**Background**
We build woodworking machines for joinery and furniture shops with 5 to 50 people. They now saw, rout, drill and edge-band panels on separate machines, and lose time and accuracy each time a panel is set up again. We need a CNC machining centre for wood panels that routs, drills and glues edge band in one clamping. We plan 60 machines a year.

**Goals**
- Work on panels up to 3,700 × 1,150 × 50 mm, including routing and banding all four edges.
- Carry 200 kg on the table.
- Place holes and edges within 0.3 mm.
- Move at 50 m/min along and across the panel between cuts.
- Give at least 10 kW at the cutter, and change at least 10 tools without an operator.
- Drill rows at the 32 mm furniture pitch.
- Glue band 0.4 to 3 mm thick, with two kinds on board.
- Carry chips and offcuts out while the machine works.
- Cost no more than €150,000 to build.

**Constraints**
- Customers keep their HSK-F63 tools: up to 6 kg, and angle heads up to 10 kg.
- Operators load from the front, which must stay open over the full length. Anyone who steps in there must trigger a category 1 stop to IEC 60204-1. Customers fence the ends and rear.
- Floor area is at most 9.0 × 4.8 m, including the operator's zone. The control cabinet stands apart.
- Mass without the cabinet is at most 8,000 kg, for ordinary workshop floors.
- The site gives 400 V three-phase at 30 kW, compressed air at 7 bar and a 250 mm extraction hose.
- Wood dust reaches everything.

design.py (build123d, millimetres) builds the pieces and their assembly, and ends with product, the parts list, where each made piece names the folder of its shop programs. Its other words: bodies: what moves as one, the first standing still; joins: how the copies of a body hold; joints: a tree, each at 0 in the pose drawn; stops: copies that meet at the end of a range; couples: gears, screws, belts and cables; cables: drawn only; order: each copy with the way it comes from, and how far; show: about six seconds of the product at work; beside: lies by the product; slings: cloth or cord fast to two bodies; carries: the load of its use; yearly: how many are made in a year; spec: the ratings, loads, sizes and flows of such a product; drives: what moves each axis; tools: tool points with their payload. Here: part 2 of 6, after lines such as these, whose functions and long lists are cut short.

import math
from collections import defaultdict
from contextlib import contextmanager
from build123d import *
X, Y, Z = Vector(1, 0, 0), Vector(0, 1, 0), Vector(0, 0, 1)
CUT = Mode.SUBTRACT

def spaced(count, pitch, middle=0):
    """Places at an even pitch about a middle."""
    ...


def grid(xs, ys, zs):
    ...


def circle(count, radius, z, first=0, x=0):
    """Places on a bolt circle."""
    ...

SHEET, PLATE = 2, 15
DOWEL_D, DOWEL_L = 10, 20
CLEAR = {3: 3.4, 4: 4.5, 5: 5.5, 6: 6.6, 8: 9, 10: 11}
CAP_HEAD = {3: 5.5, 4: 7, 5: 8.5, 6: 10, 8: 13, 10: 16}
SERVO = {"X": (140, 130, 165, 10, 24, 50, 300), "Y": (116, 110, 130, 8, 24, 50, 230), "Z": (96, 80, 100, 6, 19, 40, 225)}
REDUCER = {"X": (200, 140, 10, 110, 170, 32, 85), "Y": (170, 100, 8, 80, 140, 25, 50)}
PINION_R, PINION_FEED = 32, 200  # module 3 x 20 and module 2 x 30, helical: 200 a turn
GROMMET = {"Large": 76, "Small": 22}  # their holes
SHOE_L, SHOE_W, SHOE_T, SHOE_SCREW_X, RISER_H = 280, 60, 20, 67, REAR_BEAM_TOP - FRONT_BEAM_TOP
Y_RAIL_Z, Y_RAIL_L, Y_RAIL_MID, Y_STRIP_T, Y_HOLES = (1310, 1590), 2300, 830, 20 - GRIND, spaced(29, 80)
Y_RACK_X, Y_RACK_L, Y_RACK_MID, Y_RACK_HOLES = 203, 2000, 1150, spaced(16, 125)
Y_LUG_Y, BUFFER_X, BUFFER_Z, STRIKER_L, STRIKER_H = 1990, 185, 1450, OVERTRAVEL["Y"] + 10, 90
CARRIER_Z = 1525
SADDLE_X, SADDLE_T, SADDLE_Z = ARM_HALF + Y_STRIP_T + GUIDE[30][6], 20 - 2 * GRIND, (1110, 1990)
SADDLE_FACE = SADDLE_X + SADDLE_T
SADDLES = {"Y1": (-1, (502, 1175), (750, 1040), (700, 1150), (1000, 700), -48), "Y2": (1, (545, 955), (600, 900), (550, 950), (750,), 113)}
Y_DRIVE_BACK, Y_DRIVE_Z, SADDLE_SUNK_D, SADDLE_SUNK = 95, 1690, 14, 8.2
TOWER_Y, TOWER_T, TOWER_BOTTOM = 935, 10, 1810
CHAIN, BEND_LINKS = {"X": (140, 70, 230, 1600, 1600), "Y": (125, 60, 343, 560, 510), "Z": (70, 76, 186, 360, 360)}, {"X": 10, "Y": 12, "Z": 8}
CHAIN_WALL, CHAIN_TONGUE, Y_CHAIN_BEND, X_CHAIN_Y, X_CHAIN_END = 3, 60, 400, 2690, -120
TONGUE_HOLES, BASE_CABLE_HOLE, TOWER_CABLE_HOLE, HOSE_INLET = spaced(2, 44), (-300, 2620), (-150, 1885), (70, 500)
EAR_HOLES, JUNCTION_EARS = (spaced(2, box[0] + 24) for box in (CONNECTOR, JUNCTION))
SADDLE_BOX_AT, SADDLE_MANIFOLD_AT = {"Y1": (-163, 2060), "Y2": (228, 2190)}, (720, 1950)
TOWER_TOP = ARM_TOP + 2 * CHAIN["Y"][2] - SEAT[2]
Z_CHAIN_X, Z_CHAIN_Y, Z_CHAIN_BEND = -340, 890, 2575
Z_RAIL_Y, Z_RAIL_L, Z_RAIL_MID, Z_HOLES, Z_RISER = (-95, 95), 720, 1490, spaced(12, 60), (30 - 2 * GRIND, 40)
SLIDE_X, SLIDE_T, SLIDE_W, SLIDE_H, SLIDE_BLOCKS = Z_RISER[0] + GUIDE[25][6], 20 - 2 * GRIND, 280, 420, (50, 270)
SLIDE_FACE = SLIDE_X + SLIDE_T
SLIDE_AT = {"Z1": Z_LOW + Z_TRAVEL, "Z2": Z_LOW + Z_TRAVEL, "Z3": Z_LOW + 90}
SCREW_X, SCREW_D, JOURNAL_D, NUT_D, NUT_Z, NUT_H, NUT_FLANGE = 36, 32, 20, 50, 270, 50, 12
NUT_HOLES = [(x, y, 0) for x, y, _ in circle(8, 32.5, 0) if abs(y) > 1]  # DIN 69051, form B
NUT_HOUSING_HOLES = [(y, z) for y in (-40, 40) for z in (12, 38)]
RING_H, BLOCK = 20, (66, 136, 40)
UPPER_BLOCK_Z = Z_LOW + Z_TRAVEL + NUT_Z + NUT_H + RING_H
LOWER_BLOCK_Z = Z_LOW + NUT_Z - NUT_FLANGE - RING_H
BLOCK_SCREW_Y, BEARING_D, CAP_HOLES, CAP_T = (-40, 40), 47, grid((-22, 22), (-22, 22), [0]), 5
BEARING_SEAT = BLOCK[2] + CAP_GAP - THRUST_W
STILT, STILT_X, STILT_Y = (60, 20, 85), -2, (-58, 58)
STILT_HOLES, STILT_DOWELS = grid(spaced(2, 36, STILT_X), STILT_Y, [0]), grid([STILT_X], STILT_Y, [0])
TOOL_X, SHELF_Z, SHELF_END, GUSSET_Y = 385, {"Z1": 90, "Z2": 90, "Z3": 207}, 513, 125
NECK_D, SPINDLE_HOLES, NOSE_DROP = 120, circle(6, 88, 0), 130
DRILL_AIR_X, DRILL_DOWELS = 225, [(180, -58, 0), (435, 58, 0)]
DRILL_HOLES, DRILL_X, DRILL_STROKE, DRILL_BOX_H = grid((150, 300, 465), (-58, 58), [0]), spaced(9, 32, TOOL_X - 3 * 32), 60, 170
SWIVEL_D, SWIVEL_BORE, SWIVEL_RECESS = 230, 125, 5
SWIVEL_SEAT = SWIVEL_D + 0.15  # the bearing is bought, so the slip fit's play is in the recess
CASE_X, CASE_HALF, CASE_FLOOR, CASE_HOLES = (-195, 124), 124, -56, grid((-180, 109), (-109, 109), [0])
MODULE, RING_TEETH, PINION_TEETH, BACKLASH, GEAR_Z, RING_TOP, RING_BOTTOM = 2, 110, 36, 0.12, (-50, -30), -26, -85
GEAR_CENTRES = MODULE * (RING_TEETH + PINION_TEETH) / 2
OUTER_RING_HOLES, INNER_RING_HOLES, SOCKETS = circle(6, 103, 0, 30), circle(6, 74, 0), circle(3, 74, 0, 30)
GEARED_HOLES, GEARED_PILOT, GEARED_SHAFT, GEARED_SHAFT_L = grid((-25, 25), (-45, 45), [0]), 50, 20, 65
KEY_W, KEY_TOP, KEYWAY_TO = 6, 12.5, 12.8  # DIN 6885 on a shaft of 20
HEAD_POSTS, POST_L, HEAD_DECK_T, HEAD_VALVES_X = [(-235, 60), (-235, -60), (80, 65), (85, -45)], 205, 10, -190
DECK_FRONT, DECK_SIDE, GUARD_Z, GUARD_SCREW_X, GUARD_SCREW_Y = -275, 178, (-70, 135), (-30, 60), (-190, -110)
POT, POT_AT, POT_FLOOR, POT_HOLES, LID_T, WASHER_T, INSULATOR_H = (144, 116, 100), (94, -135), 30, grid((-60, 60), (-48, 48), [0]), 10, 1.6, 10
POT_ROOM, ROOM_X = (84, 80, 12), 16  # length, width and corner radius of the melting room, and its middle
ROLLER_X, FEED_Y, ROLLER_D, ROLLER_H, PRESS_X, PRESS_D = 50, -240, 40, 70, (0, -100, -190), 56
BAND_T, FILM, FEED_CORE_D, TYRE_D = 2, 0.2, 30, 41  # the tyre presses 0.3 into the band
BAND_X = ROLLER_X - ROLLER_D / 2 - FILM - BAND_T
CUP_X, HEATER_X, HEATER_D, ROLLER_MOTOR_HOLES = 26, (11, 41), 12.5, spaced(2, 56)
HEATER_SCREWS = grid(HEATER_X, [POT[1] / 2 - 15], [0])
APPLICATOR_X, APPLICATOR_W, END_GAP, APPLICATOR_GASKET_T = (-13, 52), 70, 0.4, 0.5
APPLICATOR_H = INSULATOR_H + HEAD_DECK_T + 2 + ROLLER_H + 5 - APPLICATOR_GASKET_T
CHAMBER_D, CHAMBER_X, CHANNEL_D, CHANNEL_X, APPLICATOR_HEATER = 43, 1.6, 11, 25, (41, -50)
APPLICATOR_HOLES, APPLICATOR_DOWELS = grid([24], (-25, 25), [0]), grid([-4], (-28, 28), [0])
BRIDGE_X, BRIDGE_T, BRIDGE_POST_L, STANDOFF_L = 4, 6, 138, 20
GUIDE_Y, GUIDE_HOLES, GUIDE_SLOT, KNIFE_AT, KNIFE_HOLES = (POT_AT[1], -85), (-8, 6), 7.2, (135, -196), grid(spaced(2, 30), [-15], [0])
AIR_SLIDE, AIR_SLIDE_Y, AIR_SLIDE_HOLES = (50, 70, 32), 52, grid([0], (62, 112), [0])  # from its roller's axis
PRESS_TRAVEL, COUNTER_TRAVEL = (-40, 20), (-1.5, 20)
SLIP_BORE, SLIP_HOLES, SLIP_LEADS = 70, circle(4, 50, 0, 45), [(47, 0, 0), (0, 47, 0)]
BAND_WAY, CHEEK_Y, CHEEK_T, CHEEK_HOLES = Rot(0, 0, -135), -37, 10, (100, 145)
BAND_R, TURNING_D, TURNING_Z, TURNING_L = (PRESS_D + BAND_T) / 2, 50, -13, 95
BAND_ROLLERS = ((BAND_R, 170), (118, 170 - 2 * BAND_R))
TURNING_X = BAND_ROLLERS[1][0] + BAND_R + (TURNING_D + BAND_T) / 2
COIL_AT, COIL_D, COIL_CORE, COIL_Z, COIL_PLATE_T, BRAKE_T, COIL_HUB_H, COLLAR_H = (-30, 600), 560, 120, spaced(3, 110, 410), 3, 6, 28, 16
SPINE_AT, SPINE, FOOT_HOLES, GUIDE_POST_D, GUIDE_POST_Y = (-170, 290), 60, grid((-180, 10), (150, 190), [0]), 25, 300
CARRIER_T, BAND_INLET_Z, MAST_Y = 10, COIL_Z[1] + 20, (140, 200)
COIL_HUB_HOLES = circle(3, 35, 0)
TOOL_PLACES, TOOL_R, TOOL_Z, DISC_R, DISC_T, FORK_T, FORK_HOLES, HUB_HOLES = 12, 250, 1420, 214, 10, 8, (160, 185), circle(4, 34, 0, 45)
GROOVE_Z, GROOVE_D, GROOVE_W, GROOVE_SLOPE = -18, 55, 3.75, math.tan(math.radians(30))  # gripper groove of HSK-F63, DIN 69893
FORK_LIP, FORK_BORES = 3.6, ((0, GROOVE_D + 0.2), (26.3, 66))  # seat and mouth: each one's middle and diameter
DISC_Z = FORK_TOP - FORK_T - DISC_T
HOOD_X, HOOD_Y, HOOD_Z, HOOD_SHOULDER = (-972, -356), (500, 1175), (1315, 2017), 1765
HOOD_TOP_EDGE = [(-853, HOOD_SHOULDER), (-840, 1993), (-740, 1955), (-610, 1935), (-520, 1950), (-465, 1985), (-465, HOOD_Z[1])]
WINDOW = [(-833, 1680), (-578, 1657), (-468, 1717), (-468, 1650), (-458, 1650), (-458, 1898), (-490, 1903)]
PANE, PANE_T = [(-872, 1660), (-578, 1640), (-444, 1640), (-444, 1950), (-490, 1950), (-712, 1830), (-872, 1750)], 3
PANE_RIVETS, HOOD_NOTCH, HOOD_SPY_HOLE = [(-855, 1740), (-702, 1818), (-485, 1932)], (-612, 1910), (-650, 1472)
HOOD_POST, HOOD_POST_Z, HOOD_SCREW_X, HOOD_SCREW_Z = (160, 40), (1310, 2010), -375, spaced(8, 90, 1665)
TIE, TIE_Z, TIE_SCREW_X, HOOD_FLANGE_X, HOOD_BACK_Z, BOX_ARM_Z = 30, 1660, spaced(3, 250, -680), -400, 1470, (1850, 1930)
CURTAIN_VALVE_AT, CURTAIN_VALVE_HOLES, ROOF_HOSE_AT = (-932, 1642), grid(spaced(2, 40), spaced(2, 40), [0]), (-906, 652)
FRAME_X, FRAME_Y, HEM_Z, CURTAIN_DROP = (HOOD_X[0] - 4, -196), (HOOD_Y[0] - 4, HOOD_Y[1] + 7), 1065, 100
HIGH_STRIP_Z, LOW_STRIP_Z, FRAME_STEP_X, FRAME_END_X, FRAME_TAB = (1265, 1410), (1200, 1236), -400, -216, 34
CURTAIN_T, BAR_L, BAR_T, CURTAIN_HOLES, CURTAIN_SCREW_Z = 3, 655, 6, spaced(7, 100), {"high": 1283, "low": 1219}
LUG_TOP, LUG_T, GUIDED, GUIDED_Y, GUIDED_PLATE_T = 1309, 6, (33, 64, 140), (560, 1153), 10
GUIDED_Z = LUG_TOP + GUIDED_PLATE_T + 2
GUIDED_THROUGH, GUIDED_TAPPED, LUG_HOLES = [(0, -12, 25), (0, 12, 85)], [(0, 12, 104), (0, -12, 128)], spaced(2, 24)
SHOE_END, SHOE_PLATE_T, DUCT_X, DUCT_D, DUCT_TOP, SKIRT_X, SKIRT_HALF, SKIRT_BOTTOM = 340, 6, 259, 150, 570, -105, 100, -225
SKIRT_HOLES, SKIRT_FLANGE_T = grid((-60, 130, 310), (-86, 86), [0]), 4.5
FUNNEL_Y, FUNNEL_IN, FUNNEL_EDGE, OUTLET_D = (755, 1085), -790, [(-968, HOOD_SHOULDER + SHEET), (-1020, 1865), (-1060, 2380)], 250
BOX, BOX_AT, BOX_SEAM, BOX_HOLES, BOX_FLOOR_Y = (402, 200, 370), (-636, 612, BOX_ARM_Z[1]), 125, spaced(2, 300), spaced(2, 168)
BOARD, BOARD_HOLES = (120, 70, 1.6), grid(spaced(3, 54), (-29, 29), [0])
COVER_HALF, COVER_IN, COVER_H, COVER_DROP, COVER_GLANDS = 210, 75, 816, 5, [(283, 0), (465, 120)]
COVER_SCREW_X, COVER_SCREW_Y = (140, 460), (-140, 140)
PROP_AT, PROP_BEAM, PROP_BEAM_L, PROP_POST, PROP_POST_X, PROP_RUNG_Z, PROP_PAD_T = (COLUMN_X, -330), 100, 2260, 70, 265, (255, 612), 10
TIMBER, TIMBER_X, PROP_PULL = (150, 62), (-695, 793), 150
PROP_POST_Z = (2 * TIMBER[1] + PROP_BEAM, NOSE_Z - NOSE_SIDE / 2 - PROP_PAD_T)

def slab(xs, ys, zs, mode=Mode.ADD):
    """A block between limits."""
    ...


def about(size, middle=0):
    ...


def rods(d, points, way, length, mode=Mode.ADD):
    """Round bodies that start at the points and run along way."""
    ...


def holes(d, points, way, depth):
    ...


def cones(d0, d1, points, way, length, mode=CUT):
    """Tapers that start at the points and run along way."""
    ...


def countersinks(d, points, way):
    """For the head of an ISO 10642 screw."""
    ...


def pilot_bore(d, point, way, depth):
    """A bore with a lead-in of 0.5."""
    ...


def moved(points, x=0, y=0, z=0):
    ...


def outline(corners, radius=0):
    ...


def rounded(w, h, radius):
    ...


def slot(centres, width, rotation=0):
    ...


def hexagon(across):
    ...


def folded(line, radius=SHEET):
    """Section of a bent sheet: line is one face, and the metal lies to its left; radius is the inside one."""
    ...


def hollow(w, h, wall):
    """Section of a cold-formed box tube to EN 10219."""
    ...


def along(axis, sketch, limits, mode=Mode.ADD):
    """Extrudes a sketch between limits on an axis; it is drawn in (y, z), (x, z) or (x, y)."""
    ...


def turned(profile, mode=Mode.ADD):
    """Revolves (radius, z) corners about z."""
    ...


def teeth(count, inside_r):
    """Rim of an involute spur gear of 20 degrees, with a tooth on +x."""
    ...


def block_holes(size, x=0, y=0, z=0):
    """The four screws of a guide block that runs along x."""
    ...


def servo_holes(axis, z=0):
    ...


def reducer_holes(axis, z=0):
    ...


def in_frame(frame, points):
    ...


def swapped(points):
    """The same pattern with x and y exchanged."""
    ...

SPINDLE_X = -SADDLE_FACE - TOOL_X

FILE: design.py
# ---------------------------------------------------------------- saddles and Z slides

def y_block_holes(name, x):
    return [(x, y, z) for by in SADDLES[name][2] for bz in Y_RAIL_Z for y, z, _ in block_holes(30, by, bz)]


def bearing_block_holes(name, x):
    return grid([x], [y + s for y in SADDLES[name][4] for s in BLOCK_SCREW_Y], (UPPER_BLOCK_Z + BLOCK[2] / 2, LOWER_BLOCK_Z - BLOCK[2] / 2))


def saddle_plate(name):
    """Origin on its inner face; both faces are ground."""
    side, ys, _, _, units, _ = SADDLES[name]
    face = side * SADDLE_T
    with BuildPart() as plate:
        slab((0, face), ys, SADDLE_Z)
        holes(CLEAR[8], y_block_holes(name, face), X * -side, SADDLE_T)
        holes(SADDLE_SUNK_D, y_block_holes(name, face), X * -side, SADDLE_SUNK)
        for y in units:
            holes(6, grid([face], [y + r for r in Z_RAIL_Y], [Z_RAIL_MID + z for z in Z_HOLES]), X * -side, SADDLE_T)
        holes(10, bearing_block_holes(name, face), X * -side, SADDLE_T)
        if name == "Y1":
            holes(6, moved(grid([face], EAR_HOLES, [0]), 0, *SADDLE_MANIFOLD_AT) + [(face, GUIDED_Y[1] - y, GUIDED_Z + z) for _, y, z in GUIDED_THROUGH], X, SADDLE_T)
    return plate.part


def make_router_saddle():
    return saddle_plate("Y1")


def make_gluing_saddle():
    return saddle_plate("Y2")


def make_striker():
    """Its underside is the limit switch's cam, and its end meets the buffer."""
    with BuildPart() as striker:
        slab((0, 40), about(STRIKER_L), about(STRIKER_H))
    return striker.part


def make_drive_bracket():
    """Origin on the pinion's axis; its leg is welded along the saddle's inner face."""
    inner = SADDLE_X - Y_RACK_X - PINION_R
    with BuildPart() as plate:
        along(Z, outline([(-54, -200), (inner, -200), (inner, -Y_DRIVE_BACK), (54, -Y_DRIVE_BACK), (54, 90), (-54, 90)]), about(PLATE))
        holes(REDUCER["Y"][3] + 4, [(0, 0, PLATE / 2)], -Z, PLATE)
        holes(8, swapped(reducer_holes("Y", PLATE / 2)), -Z, PLATE)
    return plate.part


def saddle_box_holes(name):
    x, z = SADDLE_BOX_AT[name]
    return grid([x], [0], [z + ear for ear in JUNCTION_EARS])


def make_router_tower():
    """Reaches from the saddle over the arm to the Y chain, and holds the Z chain's fixed end."""
    x = SADDLES["Y1"][5]
    with BuildPart() as tower:
        along(Y, outline([(-SADDLE_X, TOWER_BOTTOM), (-70, TOWER_BOTTOM), (x + 55, 2200), (x + 55, TOWER_TOP), (-105, TOWER_TOP), (-105, 2230), (-SADDLE_X, 2230)]), (0, TOWER_T))
        holes(80, [(TOWER_CABLE_HOLE[0], 0, TOWER_CABLE_HOLE[1])], Y, TOWER_T)
        holes(6, saddle_box_holes("Y1"), Y, TOWER_T)
    return tower.part


def make_chain_anchor():
    """A flat bar for the Z chain's end."""
    with BuildPart() as anchor:
        slab((0, 10), about(90), (-CHAIN_TONGUE, 0))
        holes(6, grid([0], TONGUE_HOLES, [-CHAIN_TONGUE / 2]), X, 10)
    return anchor.part


def make_gluing_tower():
    x = SADDLES["Y2"][5]
    with BuildPart() as tower:
        along(Y, outline([(SADDLE_X, TOWER_BOTTOM), (SADDLE_X, 2010), (295, 2060), (295, TOWER_TOP - 12), (x + 55, TOWER_TOP), (x - 55, TOWER_TOP), (x - 55, 2200), (150, TOWER_BOTTOM)]), (0, TOWER_T))
        holes(6, saddle_box_holes("Y2"), Y, TOWER_T)
    return tower.part


def make_hood_post():
    with BuildPart() as post:
        along(Z, hollow(*HOOD_POST, 6), (0, HOOD_POST_Z[1] - HOOD_POST_Z[0]))
        holes(6, grid([HOOD_SCREW_X + SADDLE_FACE + HOOD_POST[0] / 2], [-HOOD_POST[1] / 2], [z - HOOD_POST_Z[0] for z in HOOD_SCREW_Z]), Y, 6)
    return post.part


def make_box_arm():
    with BuildPart() as arm:
        along(X, hollow(40, BOX_ARM_Z[1] - BOX_ARM_Z[0], 6), (-BOX[0] / 2, -SADDLE_FACE - HOOD_POST[0] - BOX_AT[0]))
        holes(6, grid(BOX_HOLES, [0], [40]), -Z, 6)
    return arm.part


def make_box_bearer():
    """Reaches back from the box arm under the terminal box; origin on the arm's middle line."""
    reach = BOX_FLOOR_Y[1] - BOX_FLOOR_Y[0]
    with BuildPart() as bearer:
        slab(about(TIE), (20, reach + 14), (-TIE, 0))
        holes(6, [(0, reach, 0)], -Z, 14)
    return bearer.part


def make_hood_tie():
    """Carries the hood's rear flange, under the funnel, and the back panel."""
    with BuildPart() as tie:
        slab((HOOD_X[0] + SADDLE_FACE + 8, 0), about(TIE), about(TIE))
        holes(6, grid([x + SADDLE_FACE for x in TIE_SCREW_X], [TIE / 2], [0]), -Y, 14)
    return tie.part


def make_rail_riser():
    """The risers of a saddle are ground to one height."""
    with BuildPart() as riser:
        slab(about(Z_RAIL_L), about(Z_RISER[1]), (0, Z_RISER[0]))
        holes(CLEAR[6], grid(Z_HOLES, [0], [Z_RISER[0]]), -Z, Z_RISER[0])
    return riser.part


def make_bearing_block():
    """Origin on the screw's axis, on the face toward the nut."""
    front, top = BLOCK[0] - SCREW_X, BLOCK[2]
    with BuildPart() as block:
        slab((-SCREW_X, front), about(BLOCK[1]), (0, top))
        pilot_bore(BEARING_D, (0, 0, top), -Z, top - BEARING_SEAT)
        holes(38, [(0, 0, 0)], Z, BEARING_SEAT)
        holes(CLEAR[10], grid([front], BLOCK_SCREW_Y, [top / 2]), -X, BLOCK[0])
        holes(18, grid([front], BLOCK_SCREW_Y, [top / 2]), -X, 12)
        holes(5, moved(CAP_HOLES, z=top), -Z, 12)
        holes(8, moved(STILT_HOLES, z=top), -Z, 24)
        holes(DOWEL_D, moved(STILT_DOWELS, z=top), -Z, DOWEL_L / 2 + 2)
    return block.part


def make_bearing_cap():
    with BuildPart() as cap:
        along(Z, rounded(58, 58, 5), (0, CAP_T))
        holes(40, [(0, 0, 0)], Z, CAP_T)
        holes(CLEAR[5], CAP_HOLES, Z, CAP_T)
    return cap.part


def make_nut_housing():
    front = SLIDE_X - SCREW_X
    with BuildPart() as housing:
        slab((-32, front), about(104), (0, NUT_H))
        pilot_bore(NUT_D, (0, 0, 0), Z, NUT_H)
        holes(8, NUT_HOLES, Z, 22)
        holes(8, [(front, y, z) for y, z in NUT_HOUSING_HOLES], -X, 18)
    return housing.part


def make_motor_stilt():
    """Dowels at both ends centre the motor plate on the bearing."""
    with BuildPart() as stilt:
        slab(about(STILT[0], STILT_X), about(STILT[1]), (0, STILT[2]))
        holes(CLEAR[8], [(x, 0, 0) for x, y, _ in STILT_HOLES if y > 0], Z, STILT[2])
        for z, way in ((0, Z), (STILT[2], -Z)):
            holes(DOWEL_D, [(STILT_X, 0, z)], way, DOWEL_L / 2 + 2)
    return stilt.part


def make_motor_plate():
    with BuildPart() as plate:
        slab(about(100), about(BLOCK[1] + 4), (-PLATE, 0))
        pilot_bore(SERVO["Z"][1], (0, 0, 0), -Z, PLATE)
        holes(6, servo_holes("Z"), -Z, PLATE)
        holes(CLEAR[8], STILT_HOLES, -Z, PLATE)
        holes(DOWEL_D, STILT_DOWELS, -Z, PLATE)
    return plate.part


def z_block_holes(x):
    return [(x, y, z) for by in Z_RAIL_Y for bz in SLIDE_BLOCKS for z, y, _ in block_holes(25, bz, by)]


def make_slide_plate():
    """Ground on both faces; its back carries the guide blocks and the nut housing."""
    with BuildPart() as plate:
        along(X, Pos(0, SLIDE_H / 2) * rounded(SLIDE_W, SLIDE_H, 8), (0, SLIDE_T))
        holes(CLEAR[6], z_block_holes(0), X, SLIDE_T)
        holes(CLEAR[8], [(0, y, NUT_Z + z) for y, z in NUT_HOUSING_HOLES], X, SLIDE_T)
    return plate.part


def make_slide_gusset():
    with BuildPart() as gusset:
        along(Y, outline([(0, 0), (330, 0), (330, 20), (25, 185), (0, 185)]), about(10))
    return gusset.part


SHELF_T = SWIVEL_RECESS + PLATE


def swivel_seats():
    """Seats of a shelf for the cartridge, the swivel bearing and its servo, about the tool axis; the recess centres the bearing on the cartridge."""
    pilot_bore(SWIVEL_SEAT, (0, 0, -SWIVEL_RECESS), Z, SWIVEL_RECESS)
    pilot_bore(NECK_D, (0, 0, PLATE), -Z, PLATE)
    pilot_bore(GEARED_PILOT, (-GEAR_CENTRES, 0, PLATE), -Z, SHELF_T)
    holes(8, SPINDLE_HOLES, Z, PLATE)
    holes(6, moved(OUTER_RING_HOLES + moved(GEARED_HOLES, -GEAR_CENTRES) + CASE_HOLES, z=PLATE), -Z, SHELF_T)


def shelf_outline(half):
    x0, x1 = SLIDE_FACE - TOOL_X, SHELF_END - TOOL_X
    return outline([(x0, -half), (x1 - 8, -half), (x1, 8 - half), (x1, half - 8), (x1 - 8, half), (x0, half)])


def make_spindle_shelf():
    with BuildPart() as shelf:
        along(Z, shelf_outline(SLIDE_W / 2), (-SWIVEL_RECESS, PLATE))
        swivel_seats()
    return shelf.part


def make_gluing_shelf():
    half = COVER_HALF - SHEET
    with BuildPart() as shelf:
        along(Z, shelf_outline(half), (-SWIVEL_RECESS, PLATE))
        swivel_seats()
        holes(10, moved(FOOT_HOLES, z=PLATE), -Z, SHELF_T)
        for side in (-1, 1):
            holes(6, grid([x - TOOL_X for x in COVER_SCREW_X], [side * half], [PLATE / 2]), Y * -side, 14)
        holes(6, grid([SHELF_END - TOOL_X], COVER_SCREW_Y, [PLATE / 2]), -X, 14)
    return shelf.part


def make_drill_shelf():
    with BuildPart() as shelf:
        along(Z, shelf_outline(SLIDE_W / 2), (0, PLATE))
        holes(NECK_D + 4, [(0, 0, 0)], Z, PLATE)
        holes(36, [(DRILL_AIR_X - TOOL_X, 0, 0)], Z, PLATE)
        holes(CLEAR[8], moved(DRILL_HOLES, -TOOL_X), Z, PLATE)
        holes(DOWEL_D, moved(DRILL_DOWELS, -TOOL_X), Z, PLATE)
    return shelf.part


MAST_L = Z_CHAIN_BEND - CHAIN["Z"][3] - SLIDE_AT["Z1"] - SHELF_Z["Z1"] - PLATE


def make_chain_mast():
    """Stands on the spindle shelf and carries the Z chain's moving end."""
    with BuildPart() as mast:
        along(X, outline([(-48, 0), (6, 0), (6, 200), (35, 260), (35, MAST_L), (-35, MAST_L), (-48, 260)]), (0, 10))
        holes(6, grid([0], TONGUE_HOLES, [MAST_L - CHAIN_TONGUE / 2]), X, 10)
    return mast.part


# ---------------------------------------------------------------- swivels, gluing head, magazines

RING_BORE_R, SPIGOT_R, SPIGOT_TOP = NECK_D / 2 + 0.5, SWIVEL_BORE / 2 - 0.02, RING_TOP + 5
RING_PROFILE = [(RING_BORE_R, RING_BOTTOM + 1), (RING_BORE_R + 1, RING_BOTTOM), (84, RING_BOTTOM), (85, RING_BOTTOM + 1), (85, GEAR_Z[0]), (MODULE * (RING_TEETH + 2) / 2, GEAR_Z[0]),
                (MODULE * (RING_TEETH + 2) / 2, GEAR_Z[1]), (88, GEAR_Z[1]), (88, RING_TOP - 0.5), (87.5, RING_TOP), (SPIGOT_R, RING_TOP), (SPIGOT_R, SPIGOT_TOP - 0.5),
                (SPIGOT_R - 0.5, SPIGOT_TOP), (RING_BORE_R + 0.3, SPIGOT_TOP), (RING_BORE_R, SPIGOT_TOP - 0.3)]


def make_swivel_ring():
    """Toothed ring of the C axis and the gluing head; its spigot centres it in the bearing, and the three sockets take an angle head's torque pin."""
    with BuildPart() as ring:
        turned([(min(r, 100), z) for r, z in RING_PROFILE])
        holes(CLEAR[6], moved(INNER_RING_HOLES, z=RING_BOTTOM), Z, RING_TOP - RING_BOTTOM)
        holes(13, moved(SOCKETS, z=RING_BOTTOM), Z, 20)
        along(Z, teeth(RING_TEETH, 95), GEAR_Z)
    return ring.part


PINION_PROFILE = [(GEARED_SHAFT / 2, GEAR_Z[0]), (MODULE * (PINION_TEETH + 2) / 2, GEAR_Z[0]), (MODULE * (PINION_TEETH + 2) / 2, GEAR_Z[1]), (20, GEAR_Z[1]),
                  (20, -11), (19, -10), (GEARED_SHAFT / 2 + 0.5, -10), (GEARED_SHAFT / 2, -10.5)]
SET_SCREW_Z = -20


def keyway(zs, screw_z):
    """On +x in a hub of 40, with an M6 set screw over the key."""
    slab((0, KEYWAY_TO), about(KEY_W), zs, CUT)
    holes(6, [(20, 0, screw_z)], -X, 20 - KEYWAY_TO)


def make_swivel_pinion():
    with BuildPart() as pinion:
        turned([(min(r, 30), z) for r, z in PINION_PROFILE])
        keyway((GEAR_Z[0], -10), SET_SCREW_Z)
        along(Z, teeth(PINION_TEETH, 25), GEAR_Z)
    return pinion.part


def make_gear_case():
    """Keeps chips out of the swivel's gears and their grease in; its corners are welded shut"""
    (x0, x1), top = CASE_X, -SWIVEL_RECESS
    with BuildPart() as case:
        along(Y, folded([(x0, top), (x0, CASE_FLOOR), (x1, CASE_FLOOR), (x1, top)]), about(2 * CASE_HALF - 5 * SHEET))
        along(X, folded([(-CASE_HALF, top), (-CASE_HALF, CASE_FLOOR), (CASE_HALF, CASE_FLOOR), (CASE_HALF, top)]), (x0 + 2.5 * SHEET, x1 - 2.5 * SHEET))
        holes(172, [(0, 0, CASE_FLOOR)], Z, SHEET)
        holes(CLEAR[6], moved(CASE_HOLES, z=CASE_FLOOR), Z, SHEET)
    return case.part


def make_case_post():
    return ring(14, CLEAR[6], (CASE_FLOOR + SHEET, -SWIVEL_RECESS))


def make_head_plate():
    with BuildPart() as plate:
        along(Z, outline([(-270, -90), (105, -90), (105, 90), (-270, 90)], 15), (-PLATE, 0))
        holes(SLIP_BORE, [(0, 0, 0)], -Z, PLATE)
        holes(18, SLIP_LEADS, -Z, PLATE)
        holes(CLEAR[6], INNER_RING_HOLES + grid([HEAD_VALVES_X], (-SHOE_SCREW_X, SHOE_SCREW_X), [0]) + in_frame(BAND_WAY, grid(CHEEK_HOLES, [CHEEK_Y - CHEEK_T / 2], [0])), -Z, PLATE)
        holes(CLEAR[5], SLIP_HOLES, -Z, PLATE)
        holes(CLEAR[8], [(x, y, 0) for x, y in HEAD_POSTS], -Z, PLATE)
    return plate.part


def make_band_cheek():
    """Hangs under the head plate, and carries the two band rollers and the turning bar; origin on the swivel's axis at the deck's top."""
    near, far = about(TURNING_D + 4, TURNING_X)
    with BuildPart() as cheek:
        along(Y, outline([(10, POST_L), (10, 150), (near - 45, 80), (near, 45), (near, TURNING_Z - 3), (far, TURNING_Z - 3), (far, 65), (160, POST_L)], 3), (CHEEK_Y - CHEEK_T, CHEEK_Y))
        holes(10, [(x, CHEEK_Y, z) for x, z in BAND_ROLLERS], -Y, CHEEK_T)
        holes(6, grid(CHEEK_HOLES, [CHEEK_Y - CHEEK_T / 2], [POST_L]), -Z, 14)
    return cheek.part


TURNING_ROOT = -CHEEK_Y * math.sqrt(2)


def make_turning_bar():
    """Half a turn round it, at 45 degrees, sets the falling band on edge; it lies along z, and its mitre is welded to the cheek."""
    with BuildPart() as bar:
        rods(TURNING_D, [(0, 0, -TURNING_L)], Z, TURNING_L + TURNING_ROOT + TURNING_D)
        split(bisect_by=Plane((0, 0, TURNING_ROOT), z_dir=(0, -1, 1)), keep=Keep.BOTTOM)
        holes(TURNING_D - 6, [(0, 0, -TURNING_L)], Z, TURNING_L + TURNING_ROOT + TURNING_D)
    return bar.part


def make_head_post():
    with BuildPart() as post:
        rods(30, [(0, 0, 0)], Z, POST_L)
        holes(8, [(0, 0, 0)], Z, 20)
        holes(8, [(0, 0, POST_L)], -Z, 20)
    return post.part


GLUE_AT = (ROLLER_X, POT_AT[1])
SHAFT_X = ROLLER_X - POT_AT[0]  # from the pot's middle
AIR_SLIDES = {**{f"press slide {k}": Pos(x, 0, 0) for k, x in enumerate(PRESS_X, 1)}, "counter slide": Pos(0, FEED_Y, 0) * Rot(0, 0, 90)}
BRIDGE_POSTS, DECK_LEAD_HOLES = grid([BRIDGE_X], spaced(2, 56, POT_AT[1]), [0]), [(ROLLER_X + APPLICATOR_HEATER[0], -72, 0), (150, -62, 0)]
GUARD_LINE = [(-60, DECK_FRONT - SHEET), (90, DECK_FRONT - SHEET), (DECK_SIDE + SHEET, -223), (DECK_SIDE + SHEET, -75)]
GUARD_SCREWS = ((grid(GUARD_SCREW_X, [DECK_FRONT], [-HEAD_DECK_T / 2]), -Y), (grid([DECK_SIDE], GUARD_SCREW_Y, [-HEAD_DECK_T / 2]), X))


def make_head_deck():
    """Its slots set the band guides for band of 0.4 to 3; the hot applicator hangs free in the window, and the band falls through the notch."""
    back = AIR_SLIDE_Y + AIR_SLIDE[1] + 6
    with BuildPart() as deck:
        along(Z, outline([(-270, -90), (-165, -90), (-137, -62), (-47, -152), (-47, FEED_Y + 32), (-back, FEED_Y + 32), (-back, DECK_FRONT), (88, DECK_FRONT), (DECK_SIDE, -221),
                          (DECK_SIDE, -55), (95, back), (-225, back), (-270, 80)], 12), (-HEAD_DECK_T, 0))
        along(Z, Pos(ROLLER_X + (APPLICATOR_X[1] - ROLLER_D / 2) / 2, POT_AT[1]) * rounded(APPLICATOR_X[1] + ROLLER_D / 2 + 8, APPLICATOR_W + 8, 4), (-HEAD_DECK_T, 0), CUT)
        for y in GUIDE_Y:
            along(Z, Pos(sum(GUIDE_HOLES) / 2, y) * slot(GUIDE_HOLES[1] - GUIDE_HOLES[0] + 4, GUIDE_SLOT), (-HEAD_DECK_T, 0), CUT)
        for name, frame in AIR_SLIDES.items():
            low, high = COUNTER_TRAVEL if name == "counter slide" else PRESS_TRAVEL
            along(Z, frame * Pos(0, (low + high) / 2) * slot(high - low, 30, rotation=90), (-HEAD_DECK_T, 0), CUT)
            holes(6, in_frame(frame, AIR_SLIDE_HOLES), -Z, HEAD_DECK_T)
        holes(CLEAR[8], [(x, y, 0) for x, y in HEAD_POSTS], -Z, HEAD_DECK_T)
        holes(18, [(ROLLER_X, FEED_Y, 0)], -Z, HEAD_DECK_T)
        holes(11, DECK_LEAD_HOLES, -Z, HEAD_DECK_T)
        holes(CLEAR[6], moved(POT_HOLES, *POT_AT) + BRIDGE_POSTS, -Z, HEAD_DECK_T)
        countersinks(6, moved(POT_HOLES, *POT_AT, -HEAD_DECK_T), Z)
        holes(CLEAR[5], moved(KNIFE_HOLES, *KNIFE_AT), -Z, HEAD_DECK_T)
        holes(5, grid([ROLLER_X + x for x in ROLLER_MOTOR_HOLES], [FEED_Y], [0]), -Z, HEAD_DECK_T)
        for places, out in GUARD_SCREWS:
            holes(4, places, -out, 12)
    return deck.part


def make_head_guard():
    """Keeps hands from the hot pot, the feed nip and the shear."""
    with BuildPart() as guard:
        along(Z, folded(GUARD_LINE), GUARD_Z)
        for places, out in GUARD_SCREWS:
            holes(CLEAR[4], places, out, SHEET)
    return guard.part


def make_glue_pot():
    """Two cartridges in its floor melt the granulate, and air of 1 to 4 bar presses it through the port; the air is let off whenever the feed stops."""
    with BuildPart() as pot:
        slab(about(POT[0]), about(POT[1]), (0, POT[2]))
        along(Z, Pos(ROOM_X, 0) * rounded(*POT_ROOM), (POT_FLOOR, POT[2]), CUT)
        holes(18, [(SHAFT_X, 0, 0)], Z, POT[2])
        holes(CHANNEL_D, [(SHAFT_X + CHANNEL_X, 0, 0)], Z, POT_FLOOR)
        holes(6, POT_HOLES + moved(APPLICATOR_HOLES, SHAFT_X), Z, 16)
        holes(4, moved(APPLICATOR_DOWELS, SHAFT_X), Z, 10)
        holes(6, moved(POT_HOLES, z=POT[2]), -Z, 16)
        holes(HEATER_D, grid(HEATER_X, [POT[1] / 2], [POT_FLOOR / 2]), -Y, 70)
        holes(5, HEATER_SCREWS, Z, POT_FLOOR / 2)
    return pot.part


CHAMBER_DEPTH = INSULATOR_H + HEAD_DECK_T + 2 + ROLLER_H + END_GAP - APPLICATOR_GASKET_T
CHANNEL_DEPTH, APPLICATOR_SUNK = CHAMBER_DEPTH - 4, 50


def applicator_body(height, chamber, channel):
    """Origin on the roller's axis. The chamber lies off centre, so that it closes on the roller in two lips of 0.4 at the open front."""
    slab(APPLICATOR_X, about(APPLICATOR_W), (-height, 0))
    holes(CHAMBER_D, [(CHAMBER_X, 0, 0)], -Z, chamber)
    holes(CHANNEL_D, [(CHANNEL_X, 0, 0)], -Z, channel)
    holes(CLEAR[6], APPLICATOR_HOLES, -Z, height)


def make_applicator():
    """A heated housing round the glue roller: its channel opens into the chamber as a slot, which coats the roller over its whole height."""
    x, z = APPLICATOR_HEATER
    with BuildPart() as housing:
        applicator_body(APPLICATOR_H, CHAMBER_DEPTH, CHANNEL_DEPTH)
        holes(11, moved(APPLICATOR_HOLES, z=-APPLICATOR_H), Z, APPLICATOR_SUNK)
        holes(4, APPLICATOR_DOWELS, -Z, 10)
        holes(HEATER_D, [(x, APPLICATOR_W / 2, z)], -Y, APPLICATOR_W)
        holes(5, [(APPLICATOR_X[1], 15, z)], -X, APPLICATOR_X[1] - x)
    return housing.part


def make_applicator_gasket():
    """Soft copper between two milled faces: it seals the glue, and passes the heat on."""
    with BuildPart() as gasket:
        applicator_body(*[APPLICATOR_GASKET_T] * 3)
        holes(4.4, APPLICATOR_DOWELS, -Z, APPLICATOR_GASKET_T)
    return gasket.part


def make_pot_gasket():
    """The washers under the lid let it be squeezed by a fifth."""
    length, width, radius = POT_ROOM
    with BuildPart() as gasket:
        along(Z, rounded(length + 10, width + 10, radius + 5), (0, 2))
        along(Z, rounded(*POT_ROOM), (0, 2), CUT)
    return gasket.part


def make_pot_lid():
    """Tapped M24x1.5 for the granulate container."""
    with BuildPart() as lid:
        along(Z, rounded(POT[0], POT[1], 4), (0, LID_T))
        holes(CLEAR[6], POT_HOLES, Z, LID_T)
        holes(18, [(SHAFT_X, 0, 0)], Z, LID_T)
        holes(24, [(CUP_X, 0, 0)], Z, LID_T)
    return lid.part


def make_bridge_post():
    with BuildPart() as post:
        rods(16, [(0, 0, 0)], Z, BRIDGE_POST_L)
        holes(6, [(0, 0, 0)], Z, 16)
        holes(6, [(0, 0, BRIDGE_POST_L)], -Z, 16)
    return post.part


def make_motor_bridge():
    """Stands on the cold deck, and holds the glue roller's motor clear of the pot; origin on the roller's axis."""
    with BuildPart() as bridge:
        along(Z, outline([(BRIDGE_X - ROLLER_X - 10, -37), (20, -37), (20, 37), (BRIDGE_X - ROLLER_X - 10, 37)], 4), (0, BRIDGE_T))
        holes(20, [(0, 0, 0)], Z, BRIDGE_T)
        holes(CLEAR[6], moved(BRIDGE_POSTS, -ROLLER_X, -POT_AT[1]), Z, BRIDGE_T)
        holes(5, grid([0], ROLLER_MOTOR_HOLES, [0]), Z, BRIDGE_T)
    return bridge.part


GLUE_MOTOR_Z, ROLLER_BOTTOM = BRIDGE_POST_L + BRIDGE_T, -HEAD_DECK_T - 2 - ROLLER_H
GLUE_ROLLER, FEED_ROLLER = (ROLLER_D, INSULATOR_H - END_GAP, GLUE_MOTOR_Z - 2 - STANDOFF_L), (FEED_CORE_D, ROLLER_BOTTOM + ROLLER_H, -2)


def roller_profile(d, top, reach):
    """A roller and its shaft, which end so far above the deck's top."""
    r = d / 2
    return [(0, ROLLER_BOTTOM), (r - 0.5, ROLLER_BOTTOM), (r, ROLLER_BOTTOM + 0.5), (r, top), (7.97, top), (7.97, reach - 0.5), (7.47, reach), (0, reach)]


def driven_roller(d, top, reach):
    with BuildPart() as roller:
        turned(roller_profile(d, top, reach))
        holes(8, [(0, 0, reach)], -Z, 18)
    return roller.part


def make_glue_roller():
    """Knurled, so that it carries the glue past the lip."""
    return driven_roller(*GLUE_ROLLER)


def make_feed_roller():
    return driven_roller(*FEED_ROLLER)


def make_band_guide():
    """Backs the band, and carries its lower edge on a ledge; x is measured from the swivel's axis."""
    back, ledge = GUIDE_HOLES[0] - 8, -ROLLER_H - 3
    with BuildPart() as guide:
        along(Y, outline([(back, 0), (back, -20), (BAND_X - 16, ledge - 6), (BAND_X + 8, ledge - 6), (BAND_X + 8, ledge), (BAND_X, ledge), (BAND_X, 0)]), about(PLATE))
        holes(6, grid(GUIDE_HOLES, [0], [0]), -Z, 12)
    return guide.part


HUB_L = CARRIER_Z - 5 - DISC_Z - DISC_T
HUB_PROFILE = [(GEARED_SHAFT / 2, 0), (44, 0), (45, 1), (45, 15), (20, 15), (20, HUB_L - 1), (19, HUB_L), (GEARED_SHAFT / 2 + 0.5, HUB_L), (GEARED_SHAFT / 2, HUB_L - 0.5)]
HUB_SET_Z = CARRIER_Z + SET_SCREW_Z - DISC_Z - DISC_T


def make_disc_hub():
    with BuildPart() as hub:
        turned(HUB_PROFILE)
        holes(6, HUB_HOLES, Z, 15)
        keyway((0, HUB_L), HUB_SET_Z)
    return hub.part


def make_disc_spacer():
    """Fills the hub between disc and shaft, so that a centre screw carries the tools' weight."""
    length = CARRIER_Z + PLATE - GEARED_SHAFT_L - DISC_Z - DISC_T
    with BuildPart() as spacer:
        rods(18, [(0, 0, 0)], Z, length)
        holes(CLEAR[6], [(0, 0, 0)], Z, length)
    return spacer.part


def make_tool_disc():
    """Backs the forks up to the tools' flanges."""
    with BuildPart() as disc:
        rods(2 * DISC_R, [(0, 0, 0)], Z, DISC_T)
        holes(70, circle(6, 105, 0, 15), Z, DISC_T)
        holes(CLEAR[6], HUB_HOLES + [(0, 0, 0)], Z, DISC_T)
        holes(6, [p for r in FORK_HOLES for p in circle(TOOL_PLACES, r, 0)], Z, DISC_T)
    return disc.part


FORK_SCREWS = grid([r - TOOL_R for r in FORK_HOLES], [0], [0])
FORK_BEVEL = (FORK_T - FORK_LIP) / 2


def fork_blank():
    with BuildPart() as fork:
        along(Z, outline([(-104, -20), (-50, -20), (-30, -38), (16, -38), (16, 38), (-30, 38), (-50, 20), (-104, 20)], 1.5), (-FORK_T, 0))
        for x, d in FORK_BORES:
            holes(d, [(x, 0, 0)], -Z, FORK_T)
        holes(CLEAR[6], FORK_SCREWS, -Z, FORK_T)
    return fork.part


def make_tool_fork():
    """Origin on the tool's axis; its arms are bevelled to the V of the gripper groove, and spring over its root."""
    blank = fork_blank()
    with BuildPart() as fork:
        add(blank)
        for x, d in FORK_BORES:
            for z, way in ((0, -Z), (-FORK_T, Z)):
                cones(d + 2 * FORK_BEVEL / GROOVE_SLOPE, d, [(x, 0, z)], way, FORK_BEVEL)
    return fork.part


GUIDE_POST_AT = ((GUIDE_POST_D + BAND_T) / 2, GUIDE_POST_Y)
GUIDE_POST_L, SPINE_L = COIL_Z[-1] + 90, COIL_Z[-1] + 15


def make_magazine_foot():
    """Screwed under the gluing shelf."""
    x0, x1, y0, y1 = SPINE_AT[0] - SPINE / 2 - 10, GUIDE_POST_AT[0] + 25, CASE_HALF + 10, SPINE_AT[1] + SPINE / 2 + 10
    with BuildPart() as foot:
        along(Z, outline([(x0, y0), (x1, y0), (x1, y1), (x0, y1)], 10), (-PLATE, 0))
        holes(CLEAR[10], FOOT_HOLES + [(*GUIDE_POST_AT, 0)], -Z, PLATE)
        holes(20, [(*SPINE_AT, 0)], -Z, PLATE)  # drains the spine
    return foot.part


def make_magazine_spine():
    with BuildPart() as spine:
        along(Z, hollow(SPINE, SPINE, 4), (0, SPINE_L))
    return spine.part


def make_coil_carrier():
    """Each coil has an arm of its own, and lifts off it without tools; origin on the coil's axis."""
    x, y = SPINE_AT[0] - COIL_AT[0], SPINE_AT[1] + SPINE / 2 - COIL_AT[1]
    with BuildPart() as arm:
        along(Z, outline([(x - 22, y), (x + 22, y), (72, -72), (72, 72), (-72, 72)]), (-CARRIER_T, 0))
        holes(CLEAR[10], [(0, 0, 0)], -Z, CARRIER_T)
        countersinks(10, [(0, 0, -CARRIER_T)], Z)
    return arm.part


def make_guide_post():
    """Leads the band of any coil into the plane of the inlet roller."""
    with BuildPart() as post:
        rods(GUIDE_POST_D, [(0, 0, 0)], Z, GUIDE_POST_L)
        holes(10, [(0, 0, 0)], Z, 22)
    return post.part


INLET_ROLLER = (CHEEK_Y, BAND_R, BAND_INLET_Z - BAND_R)

def make_inlet_mast():
    """Stands on the gluing shelf, and holds the roller that turns the band down into the slip ring's bore."""
    _, y, z = INLET_ROLLER
    with BuildPart() as mast:
        along(X, outline([(MAST_Y[0], PLATE), (MAST_Y[1], PLATE), (MAST_Y[1], z - 70), (y + 20, z + 25), (y - 22, z + 25), (y - 22, z - 22), (MAST_Y[0], z - 95)]), (CHEEK_Y - CHEEK_T, CHEEK_Y))
        holes(10, [INLET_ROLLER], -X, CHEEK_T)
    return mast.part


COIL_POST_R, COLLAR_Z = 12.4, BRAKE_T + COIL_PLATE_T + COIL_HUB_H + 0.5
COIL_POST_PROFILE = [(0, 0), (COIL_POST_R, 0), (COIL_POST_R, COLLAR_Z + COLLAR_H), (COIL_POST_R - 1, COLLAR_Z + COLLAR_H + 1), (0, COLLAR_Z + COLLAR_H + 1)]
COIL_HUB_PROFILE = [(12.5, 0), (COIL_CORE / 2 - 1, 0), (COIL_CORE / 2 - 1, COIL_HUB_H - 2), (COIL_CORE / 2 - 3, COIL_HUB_H), (12.5, COIL_HUB_H)]


def make_coil_post():
    with BuildPart() as post:
        turned(COIL_POST_PROFILE)
        holes(10, [(0, 0, 0)], Z, 22)
    return post.part


def make_coil_hub():
    with BuildPart() as hub:
        turned(COIL_HUB_PROFILE)
        holes(6, COIL_HUB_HOLES, Z, 16)
    return hub.part


def make_coil_plate():
    with BuildPart() as plate:
        rods(COIL_D, [(0, 0, 0)], Z, COIL_PLATE_T)
        holes(28, [(0, 0, 0)], Z, COIL_PLATE_T)
        holes(CLEAR[6], COIL_HUB_HOLES, Z, COIL_PLATE_T)
    return plate.part


# ---------------------------------------------------------------- hood, covers, board

HOOD_FRONT_SCREWS, TIE_SCREWS = grid([HOOD_SCREW_X], [HOOD_Y[0]], HOOD_SCREW_Z), grid(TIE_SCREW_X, [HOOD_Y[1]], [TIE_Z])
HOOD_VALVE_SCREWS = [(CURTAIN_VALVE_AT[0] + x, HOOD_Y[0], CURTAIN_VALVE_AT[1] + z) for x, z, _ in CURTAIN_VALVE_HOLES]
HOOD_CYLINDER_SCREWS, HOOD_RIVETS = moved(GUIDED_TAPPED, HOOD_X[0], GUIDED_Y[0], GUIDED_Z), [(x, HOOD_Y[0], z) for x, z in PANE_RIVETS]


def make_hood():
    """Front and left wall of the router hood, and a rear flange under the roof; the saddle closes its right, the tool disc enters from behind."""
    (x0, x1), (y0, y1) = HOOD_X, HOOD_Y
    with BuildPart() as hood:
        along(Z, folded([(HOOD_FLANGE_X, y1), (x0, y1), (x0, y0), (x1, y0)]), (HOOD_Z[0], HOOD_SHOULDER))
        slab((x0, HOOD_FLANGE_X), (y1 - 3 * SHEET, y1), (HOOD_Z[0], TIE_Z - TIE / 2), CUT)
        along(Y, outline([*HOOD_TOP_EDGE, (x1, HOOD_Z[1]), (x1, HOOD_SHOULDER)]), (y0, y0 + SHEET))
        along(Y, outline(WINDOW, 3), (y0, y0 + SHEET), CUT)
        along(Y, Pos(*HOOD_NOTCH) * rounded(40, 24, 4), (y0, y0 + SHEET), CUT)
        holes(CLEAR[6], HOOD_FRONT_SCREWS + HOOD_VALVE_SCREWS + [(HOOD_SPY_HOLE[0], y0, HOOD_SPY_HOLE[1])], Y, SHEET)
        holes(4.2, HOOD_RIVETS, Y, SHEET)
        holes(CLEAR[6], HOOD_CYLINDER_SCREWS, X, SHEET)
        holes(CLEAR[6], TIE_SCREWS, -Y, SHEET)
    return hood.part


def make_hood_back():
    """Closes the rear down to the tool disc's way"""
    with BuildPart() as back:
        slab((HOOD_X[0], -SADDLE_FACE), (HOOD_Y[1], HOOD_Y[1] + SHEET), (HOOD_BACK_Z, TIE_Z + TIE / 2))
        holes(CLEAR[6], TIE_SCREWS, Y, SHEET)
    return back.part


def make_hood_pane():
    with BuildPart() as pane:
        along(Y, outline(PANE, 4), (0, PANE_T))
        holes(4.2, moved(HOOD_RIVETS, y=-HOOD_Y[0]), Y, PANE_T)
    return pane.part


def make_hood_roof():
    """Lies on three walls, and its fourth edge is folded down. The spindle's duct slides in the round hole; the window draws the drills' dust."""
    (x0, _), (y0, y1), edge = HOOD_X, HOOD_Y, FUNNEL_IN + 10
    with BuildPart() as roof:
        along(Y, folded([(edge, -60), (edge, SHEET), (x0, SHEET)]), (y0 + 8, y1 - 3 * SHEET))
        slab((x0, PANE[0][0]), (y0, y0 + 8), (0, SHEET))
        slab((x0, edge - 3 * SHEET), (y1 - 3 * SHEET, y1), (0, SHEET))
        holes(DUCT_D + 6, [(SPINDLE_X - DUCT_X, SADDLES["Y1"][4][0], 0)], Z, SHEET)
        along(Z, Pos(SPINDLE_X - DUCT_X, FUNNEL_Y[0] + 80) * rounded(DUCT_D, 130, 10), (0, SHEET), CUT)
        holes(GROMMET["Small"], [(*ROOF_HOSE_AT, 0)], Z, SHEET)
    return roof.part


def make_funnel():
    """Three sides of the extraction funnel."""
    (y0, y1), far = FUNNEL_Y, FUNNEL_EDGE[-1][0] - 20
    with BuildPart() as funnel:
        along(Z, folded([(far, y0), (FUNNEL_IN, y0), (FUNNEL_IN, y1), (far, y1)]), (FUNNEL_EDGE[0][1], FUNNEL_EDGE[-1][1]))
        along(Y, outline([*FUNNEL_EDGE, (far - 1, FUNNEL_EDGE[-1][1]), (far - 1, FUNNEL_EDGE[0][1])]), FUNNEL_Y, CUT)
    return funnel.part


def make_funnel_wall():
    (x0, z0), knee, (x2, z2) = FUNNEL_EDGE
    with BuildPart() as wall:
        along(Y, folded([(x2, z2 - 0.3), knee, (x0, z0)]), (FUNNEL_Y[0] + SHEET, FUNNEL_Y[1] - SHEET))
    return wall.part


def make_outlet_flange():
    """Takes an extraction hose's flange of DN 250."""
    with BuildPart() as flange:
        along(Z, rounded(330, 380, 10), (0, 6))
        holes(OUTLET_D, [(0, 0, 0)], Z, 6)
        holes(CLEAR[8], grid(spaced(2, 304), spaced(2, 356), [0]), Z, 6)
    return flange.part


# Each side of the curtain: its strip, a frame on the strip's inner face with y inward, and its length
FRAME_MID, FRONT_CURTAIN_X = (sum(FRAME_X) / 2, sum(FRAME_Y) / 2), (FRAME_X[0] + SHEET + CURTAIN_T + FRAME_END_X) / 2
SIDE_CURTAIN_L = FRAME_Y[1] - FRAME_Y[0] - 2 * SHEET - 2 * CURTAIN_T
CURTAINS = {"Curtain": ("high", Pos(FRONT_CURTAIN_X, FRAME_Y[0] + SHEET, 0), 2 * (FRAME_END_X - FRONT_CURTAIN_X)),
            "Side curtain": ("high", Pos(FRAME_X[0] + SHEET, FRAME_MID[1], 0) * Rot(0, 0, -90), SIDE_CURTAIN_L),
            "Rear curtain": ("low", Pos(FRAME_MID[0], FRAME_Y[1] - SHEET, 0) * Rot(0, 0, 180), FRAME_X[1] - FRAME_X[0] - 2 * SHEET - 2 * CURTAIN_T),
            "Inner curtain": ("low", Pos(FRAME_X[1] - SHEET, FRAME_MID[1], 0) * Rot(0, 0, 90), SIDE_CURTAIN_L)}


def curtain_holes(strip):
    for height, frame, _ in CURTAINS.values():
        if height == strip:
            first, second = in_frame(frame, [(0, 0, 0), (0, -1, 0)])
            holes(CLEAR[6], in_frame(frame, grid(CURTAIN_HOLES, [0], [CURTAIN_SCREW_Z[strip]])), Vector(second) - Vector(first), SHEET)


def make_curtain_strip():
    """Front and left of the curtain's frame; it laps the hood through all but the last 5 of the stroke, and a tab at each end reaches down to the low strip."""
    (x0, _), (y0, y1), (z0, z1) = FRAME_X, FRAME_Y, HIGH_STRIP_Z
    with BuildPart() as strip:
        along(Z, folded([(x0, y1), (x0, y0), (FRAME_END_X, y0)]), (LOW_STRIP_Z[0], z1))
        slab((x0, FRAME_END_X - FRAME_TAB), (y0, y1 - FRAME_TAB), (LOW_STRIP_Z[0], z0), CUT)
        slab((FRAME_STEP_X, FRAME_END_X), (y0, y1), (LUG_TOP - 4, z1), CUT)
        curtain_holes("high")
    return strip.part


def make_low_curtain_strip():
    """Rear and right of the frame, with a tab up to the rear cylinder's lug"""
    (x0, x1), (y0, y1) = FRAME_X, FRAME_Y
    with BuildPart() as strip:
        along(Z, folded([(FRAME_END_X, y0), (x1, y0), (x1, y1), (x0 + SHEET, y1)]), LOW_STRIP_Z)
        slab(about(60, -SADDLE_FACE - GUIDED[0] / 2), (y1 - SHEET, y1), (LOW_STRIP_Z[1], LUG_TOP))
        curtain_holes("low")
    return strip.part


def make_frame_lug():
    """Under a guided cylinder's plate; the left one is welded by its long edge, the rear one by its end."""
    with BuildPart() as lug:
        slab((-GUIDED[0] / 2 - 2 * SHEET, GUIDED[0] / 2 - 2), about(2 * (FRAME_Y[1] - SHEET - GUIDED_Y[1])), (-LUG_T, 0))
        holes(CLEAR[6], grid([0], LUG_HOLES, [0]), -Z, LUG_T)
    return lug.part


def curtain(name):
    """Slit into strips that lie on the work; origin at the height of its screws."""
    strip, _, length = CURTAINS[name]
    hem = HEM_Z - CURTAIN_SCREW_Z[strip]
    with BuildPart() as sheet:
        slab(about(length), (0, CURTAIN_T), (hem, 17))
        with Locations(*grid(spaced(int(length / 25) - 1, 25), [CURTAIN_T / 2], [(hem - 20) / 2])):
            Box(1.6, CURTAIN_T, -hem - 20, mode=CUT)
        holes(CLEAR[6], grid(CURTAIN_HOLES, [0], [0]), Y, CURTAIN_T)
    return sheet.part


def make_curtain():
    return curtain("Curtain")


def make_side_curtain():
    return curtain("Side curtain")


def make_rear_curtain():
    return curtain("Rear curtain")


def make_inner_curtain():
    return curtain("Inner curtain")


def make_curtain_bar():
    with BuildPart() as bar:
        slab(about(BAR_L), (0, BAR_T), about(30))
        holes(6, grid(CURTAIN_HOLES, [0], [0]), Y, BAR_T)
    return bar.part


def make_suction_plate():
    """Roof of the shoe that goes down with the spindle."""
    with BuildPart() as plate:
        along(Z, outline([(CASE_X[0], -CASE_HALF), (SHOE_END, -CASE_HALF), (SHOE_END, CASE_HALF), (CASE_X[0], CASE_HALF)], 8), (-SHOE_PLATE_T, 0))
        holes(174, [(0, 0, 0)], -Z, SHOE_PLATE_T)
        holes(DUCT_D - 2 * SHEET, [(DUCT_X, 0, 0)], -Z, SHOE_PLATE_T)
        holes(CLEAR[6], CASE_HOLES, -Z, SHOE_PLATE_T)
        holes(6, SKIRT_HOLES, -Z, SHOE_PLATE_T)
    return plate.part


def make_suction_duct():
    """Stays in the funnel through the whole of Z."""
    return ring(DUCT_D, DUCT_D - 2 * SHEET, (0, DUCT_TOP - CASE_FLOOR))


def make_gluing_cover():
    """Front and outer side; origin on the swivel's axis at the shelf's underside."""
    x0, x1 = COVER_IN - TOOL_X, SHELF_END + SHEET - TOOL_X
    with BuildPart() as cover:
        along(Z, folded([(x0, -COVER_HALF), (x1, -COVER_HALF), (x1, COVER_HALF)]), (-COVER_DROP, COVER_H - COVER_DROP))
        holes(CLEAR[6], grid([x - TOOL_X for x in COVER_SCREW_X], [-COVER_HALF], [PLATE / 2]), Y, SHEET)
        holes(CLEAR[6], grid([x1], COVER_SCREW_Y, [PLATE / 2]), -X, SHEET)
        holes(26, [(20, -COVER_HALF, 42)], Y, SHEET)  # for the grease gun
    return cover.part


def make_cover_back():
    with BuildPart() as back:
        slab((COVER_IN - TOOL_X, SHELF_END - TOOL_X), (COVER_HALF - SHEET, COVER_HALF), (-COVER_DROP, COVER_H - COVER_DROP))
        holes(CLEAR[6], grid([x - TOOL_X for x in COVER_SCREW_X], [COVER_HALF], [PLATE / 2]), -Y, SHEET)
        along(Y, Pos(35, BAND_INLET_Z) * rounded(130, 220, 15), (COVER_HALF - SHEET, COVER_HALF), CUT)  # for the band, and the hand that threads it
    return back.part


def make_cover_lid():
    x0, x1 = COVER_IN + 50 - TOOL_X, SHELF_END + SHEET - TOOL_X
    with BuildPart() as lid:
        along(Z, outline([(x0, -COVER_HALF), (x1, -COVER_HALF), (x1, COVER_HALF), (x0, COVER_HALF)], 2 * SHEET), (0, SHEET))
        holes(GROMMET["Large"], [(x - TOOL_X, y, 0) for x, y in COVER_GLANDS], Z, SHEET)
    return lid.part


def make_sensor_board():
    with BuildPart() as board:
        slab(about(BOARD[0]), about(BOARD[1]), (0, BOARD[2]))
        holes(3.2, BOARD_HOLES, Z, BOARD[2])
    return board.part


# ---------------------------------------------------------------- transport prop

def make_prop_beam():
    with BuildPart() as beam:
        along(X, hollow(PROP_BEAM, PROP_BEAM, 4), about(PROP_BEAM_L))
    return beam.part


def make_prop_post():
    with BuildPart() as post:
        along(Z, hollow(PROP_POST, PROP_POST, 4), (0, PROP_POST_Z[1] - PROP_POST_Z[0]))
        holes(7, [(0, PROP_POST / 2, 100)], -Y, 4)  # vent for welding
    return post.part


def make_prop_rung():
    with BuildPart() as rung:
        along(X, hollow(50, 60, 4), about(2 * PROP_POST_X - PROP_POST))
        holes(7, [(0, 25, 0)], -Y, 4)  # vent for welding
    return rung.part


def make_prop_pad():
    """Reaches inward under the arm's nose."""
    with BuildPart() as pad:
        along(Z, outline([(-110, -55), (65, -55), (65, 55), (-110, 55)], 10), (0, PROP_PAD_T))
    return pad.part


PROP_CAP_PROFILE = [(0, 0), (50, 0), (50, 30), (30, 58), (0, 58)]


def make_prop_cap():
    """Keeps the nose from slipping off the pad sideways."""
    with BuildPart() as cap:
        turned(PROP_CAP_PROFILE)
    return cap.part


def timber(length):
    with BuildPart() as block:
        slab(about(length), about(TIMBER[0]), (0, TIMBER[1]))
    return block.part


def make_lower_timber():
    return timber(570)


def make_upper_timber():
    return timber(510)


# ---------------------------------------------------------------- bought: screws and small parts

ORIGIN = [(0, 0, 0)]


def socket(across, top, depth):
    along(Z, hexagon(across), (top - depth, top), CUT)


def make_cap_screw(d, length):
    with BuildPart() as screw:
        turned([(0, -length), (d / 2, -length), (d / 2, 0), (CAP_HEAD[d] / 2, 0), (CAP_HEAD[d] / 2, d), (0, d)])
        socket({3: 2.5, 4: 3, 5: 4, 6: 5, 8: 6, 10: 8}[d], d, d / 2)
    return screw.part


def make_button_screw(d, length):
    with BuildPart() as screw:
        turned([(0, -length), (d / 2, -length), (d / 2, 0), (0.875 * d, 0), (0.8 * d, 0.22 * d), (0.42 * d, 0.55 * d), (0, 0.55 * d)])
        socket(4, 0.55 * d, 2)
    return screw.part


def make_sunk_screw(d, length):
    with BuildPart() as screw:
        turned([(0, -length), (d / 2, -length), (d / 2, -0.62 * d), (1.12 * d, 0), (0, 0)])
        socket(d / 2 + 1, 0, 2.5)
    return screw.part


def make_set_screw(d, length):
    with BuildPart() as screw:
        rods(d, ORIGIN, -Z, length)
        socket(d / 2, 0, 3)
    return screw.part


def ring(outside, bore, zs):
    with BuildPart() as piece:
        turned([(bore / 2, zs[0]), (outside / 2, zs[0]), (outside / 2, zs[1]), (bore / 2, zs[1])])
    return piece.part


def round_part(profile):
    with BuildPart() as piece:
        turned(profile)
    return piece.part


CLAMP_R, CLAMP_SEAT = 16.5, 3.5  # a clamping hub's screw, from the axis and from the slit


def clamping_slit(zs):
    """Slits a hub of 44 on +y, for an M4 screw that comes from +x."""
    head = [(CLAMP_SEAT, CLAMP_R, sum(zs) / 2)]
    slab(about(1.5), (0, 23), zs, CUT)
    holes(7.5, head, X, 20)
    holes(CLEAR[4], head, -X, CLAMP_SEAT)
    holes(4, head, -X, 25)


def make_dowel(d, length):
    r, nose = d / 2, d / 10
    return round_part([(0, 0), (r - nose, 0), (r, nose), (r, length - nose), (r - nose, length), (0, length)])


def make_rivet():
    grip = SHEET + PANE_T
    return round_part([(0, -grip - 2.4), (2.3, -grip - 1.7), (3.5, -grip), (2, -grip), (2, 0), (3.5, 0), (2.3, 1.7), (0, 2.4)])


def make_levelling_foot():
    with BuildPart() as foot:
        turned([(0, 0), (55, 0), (55, 8), (20, 16), (10, 16), (10, 110), (0, 110)])
        along(Z, hexagon(30), (16, 28))
    return foot.part
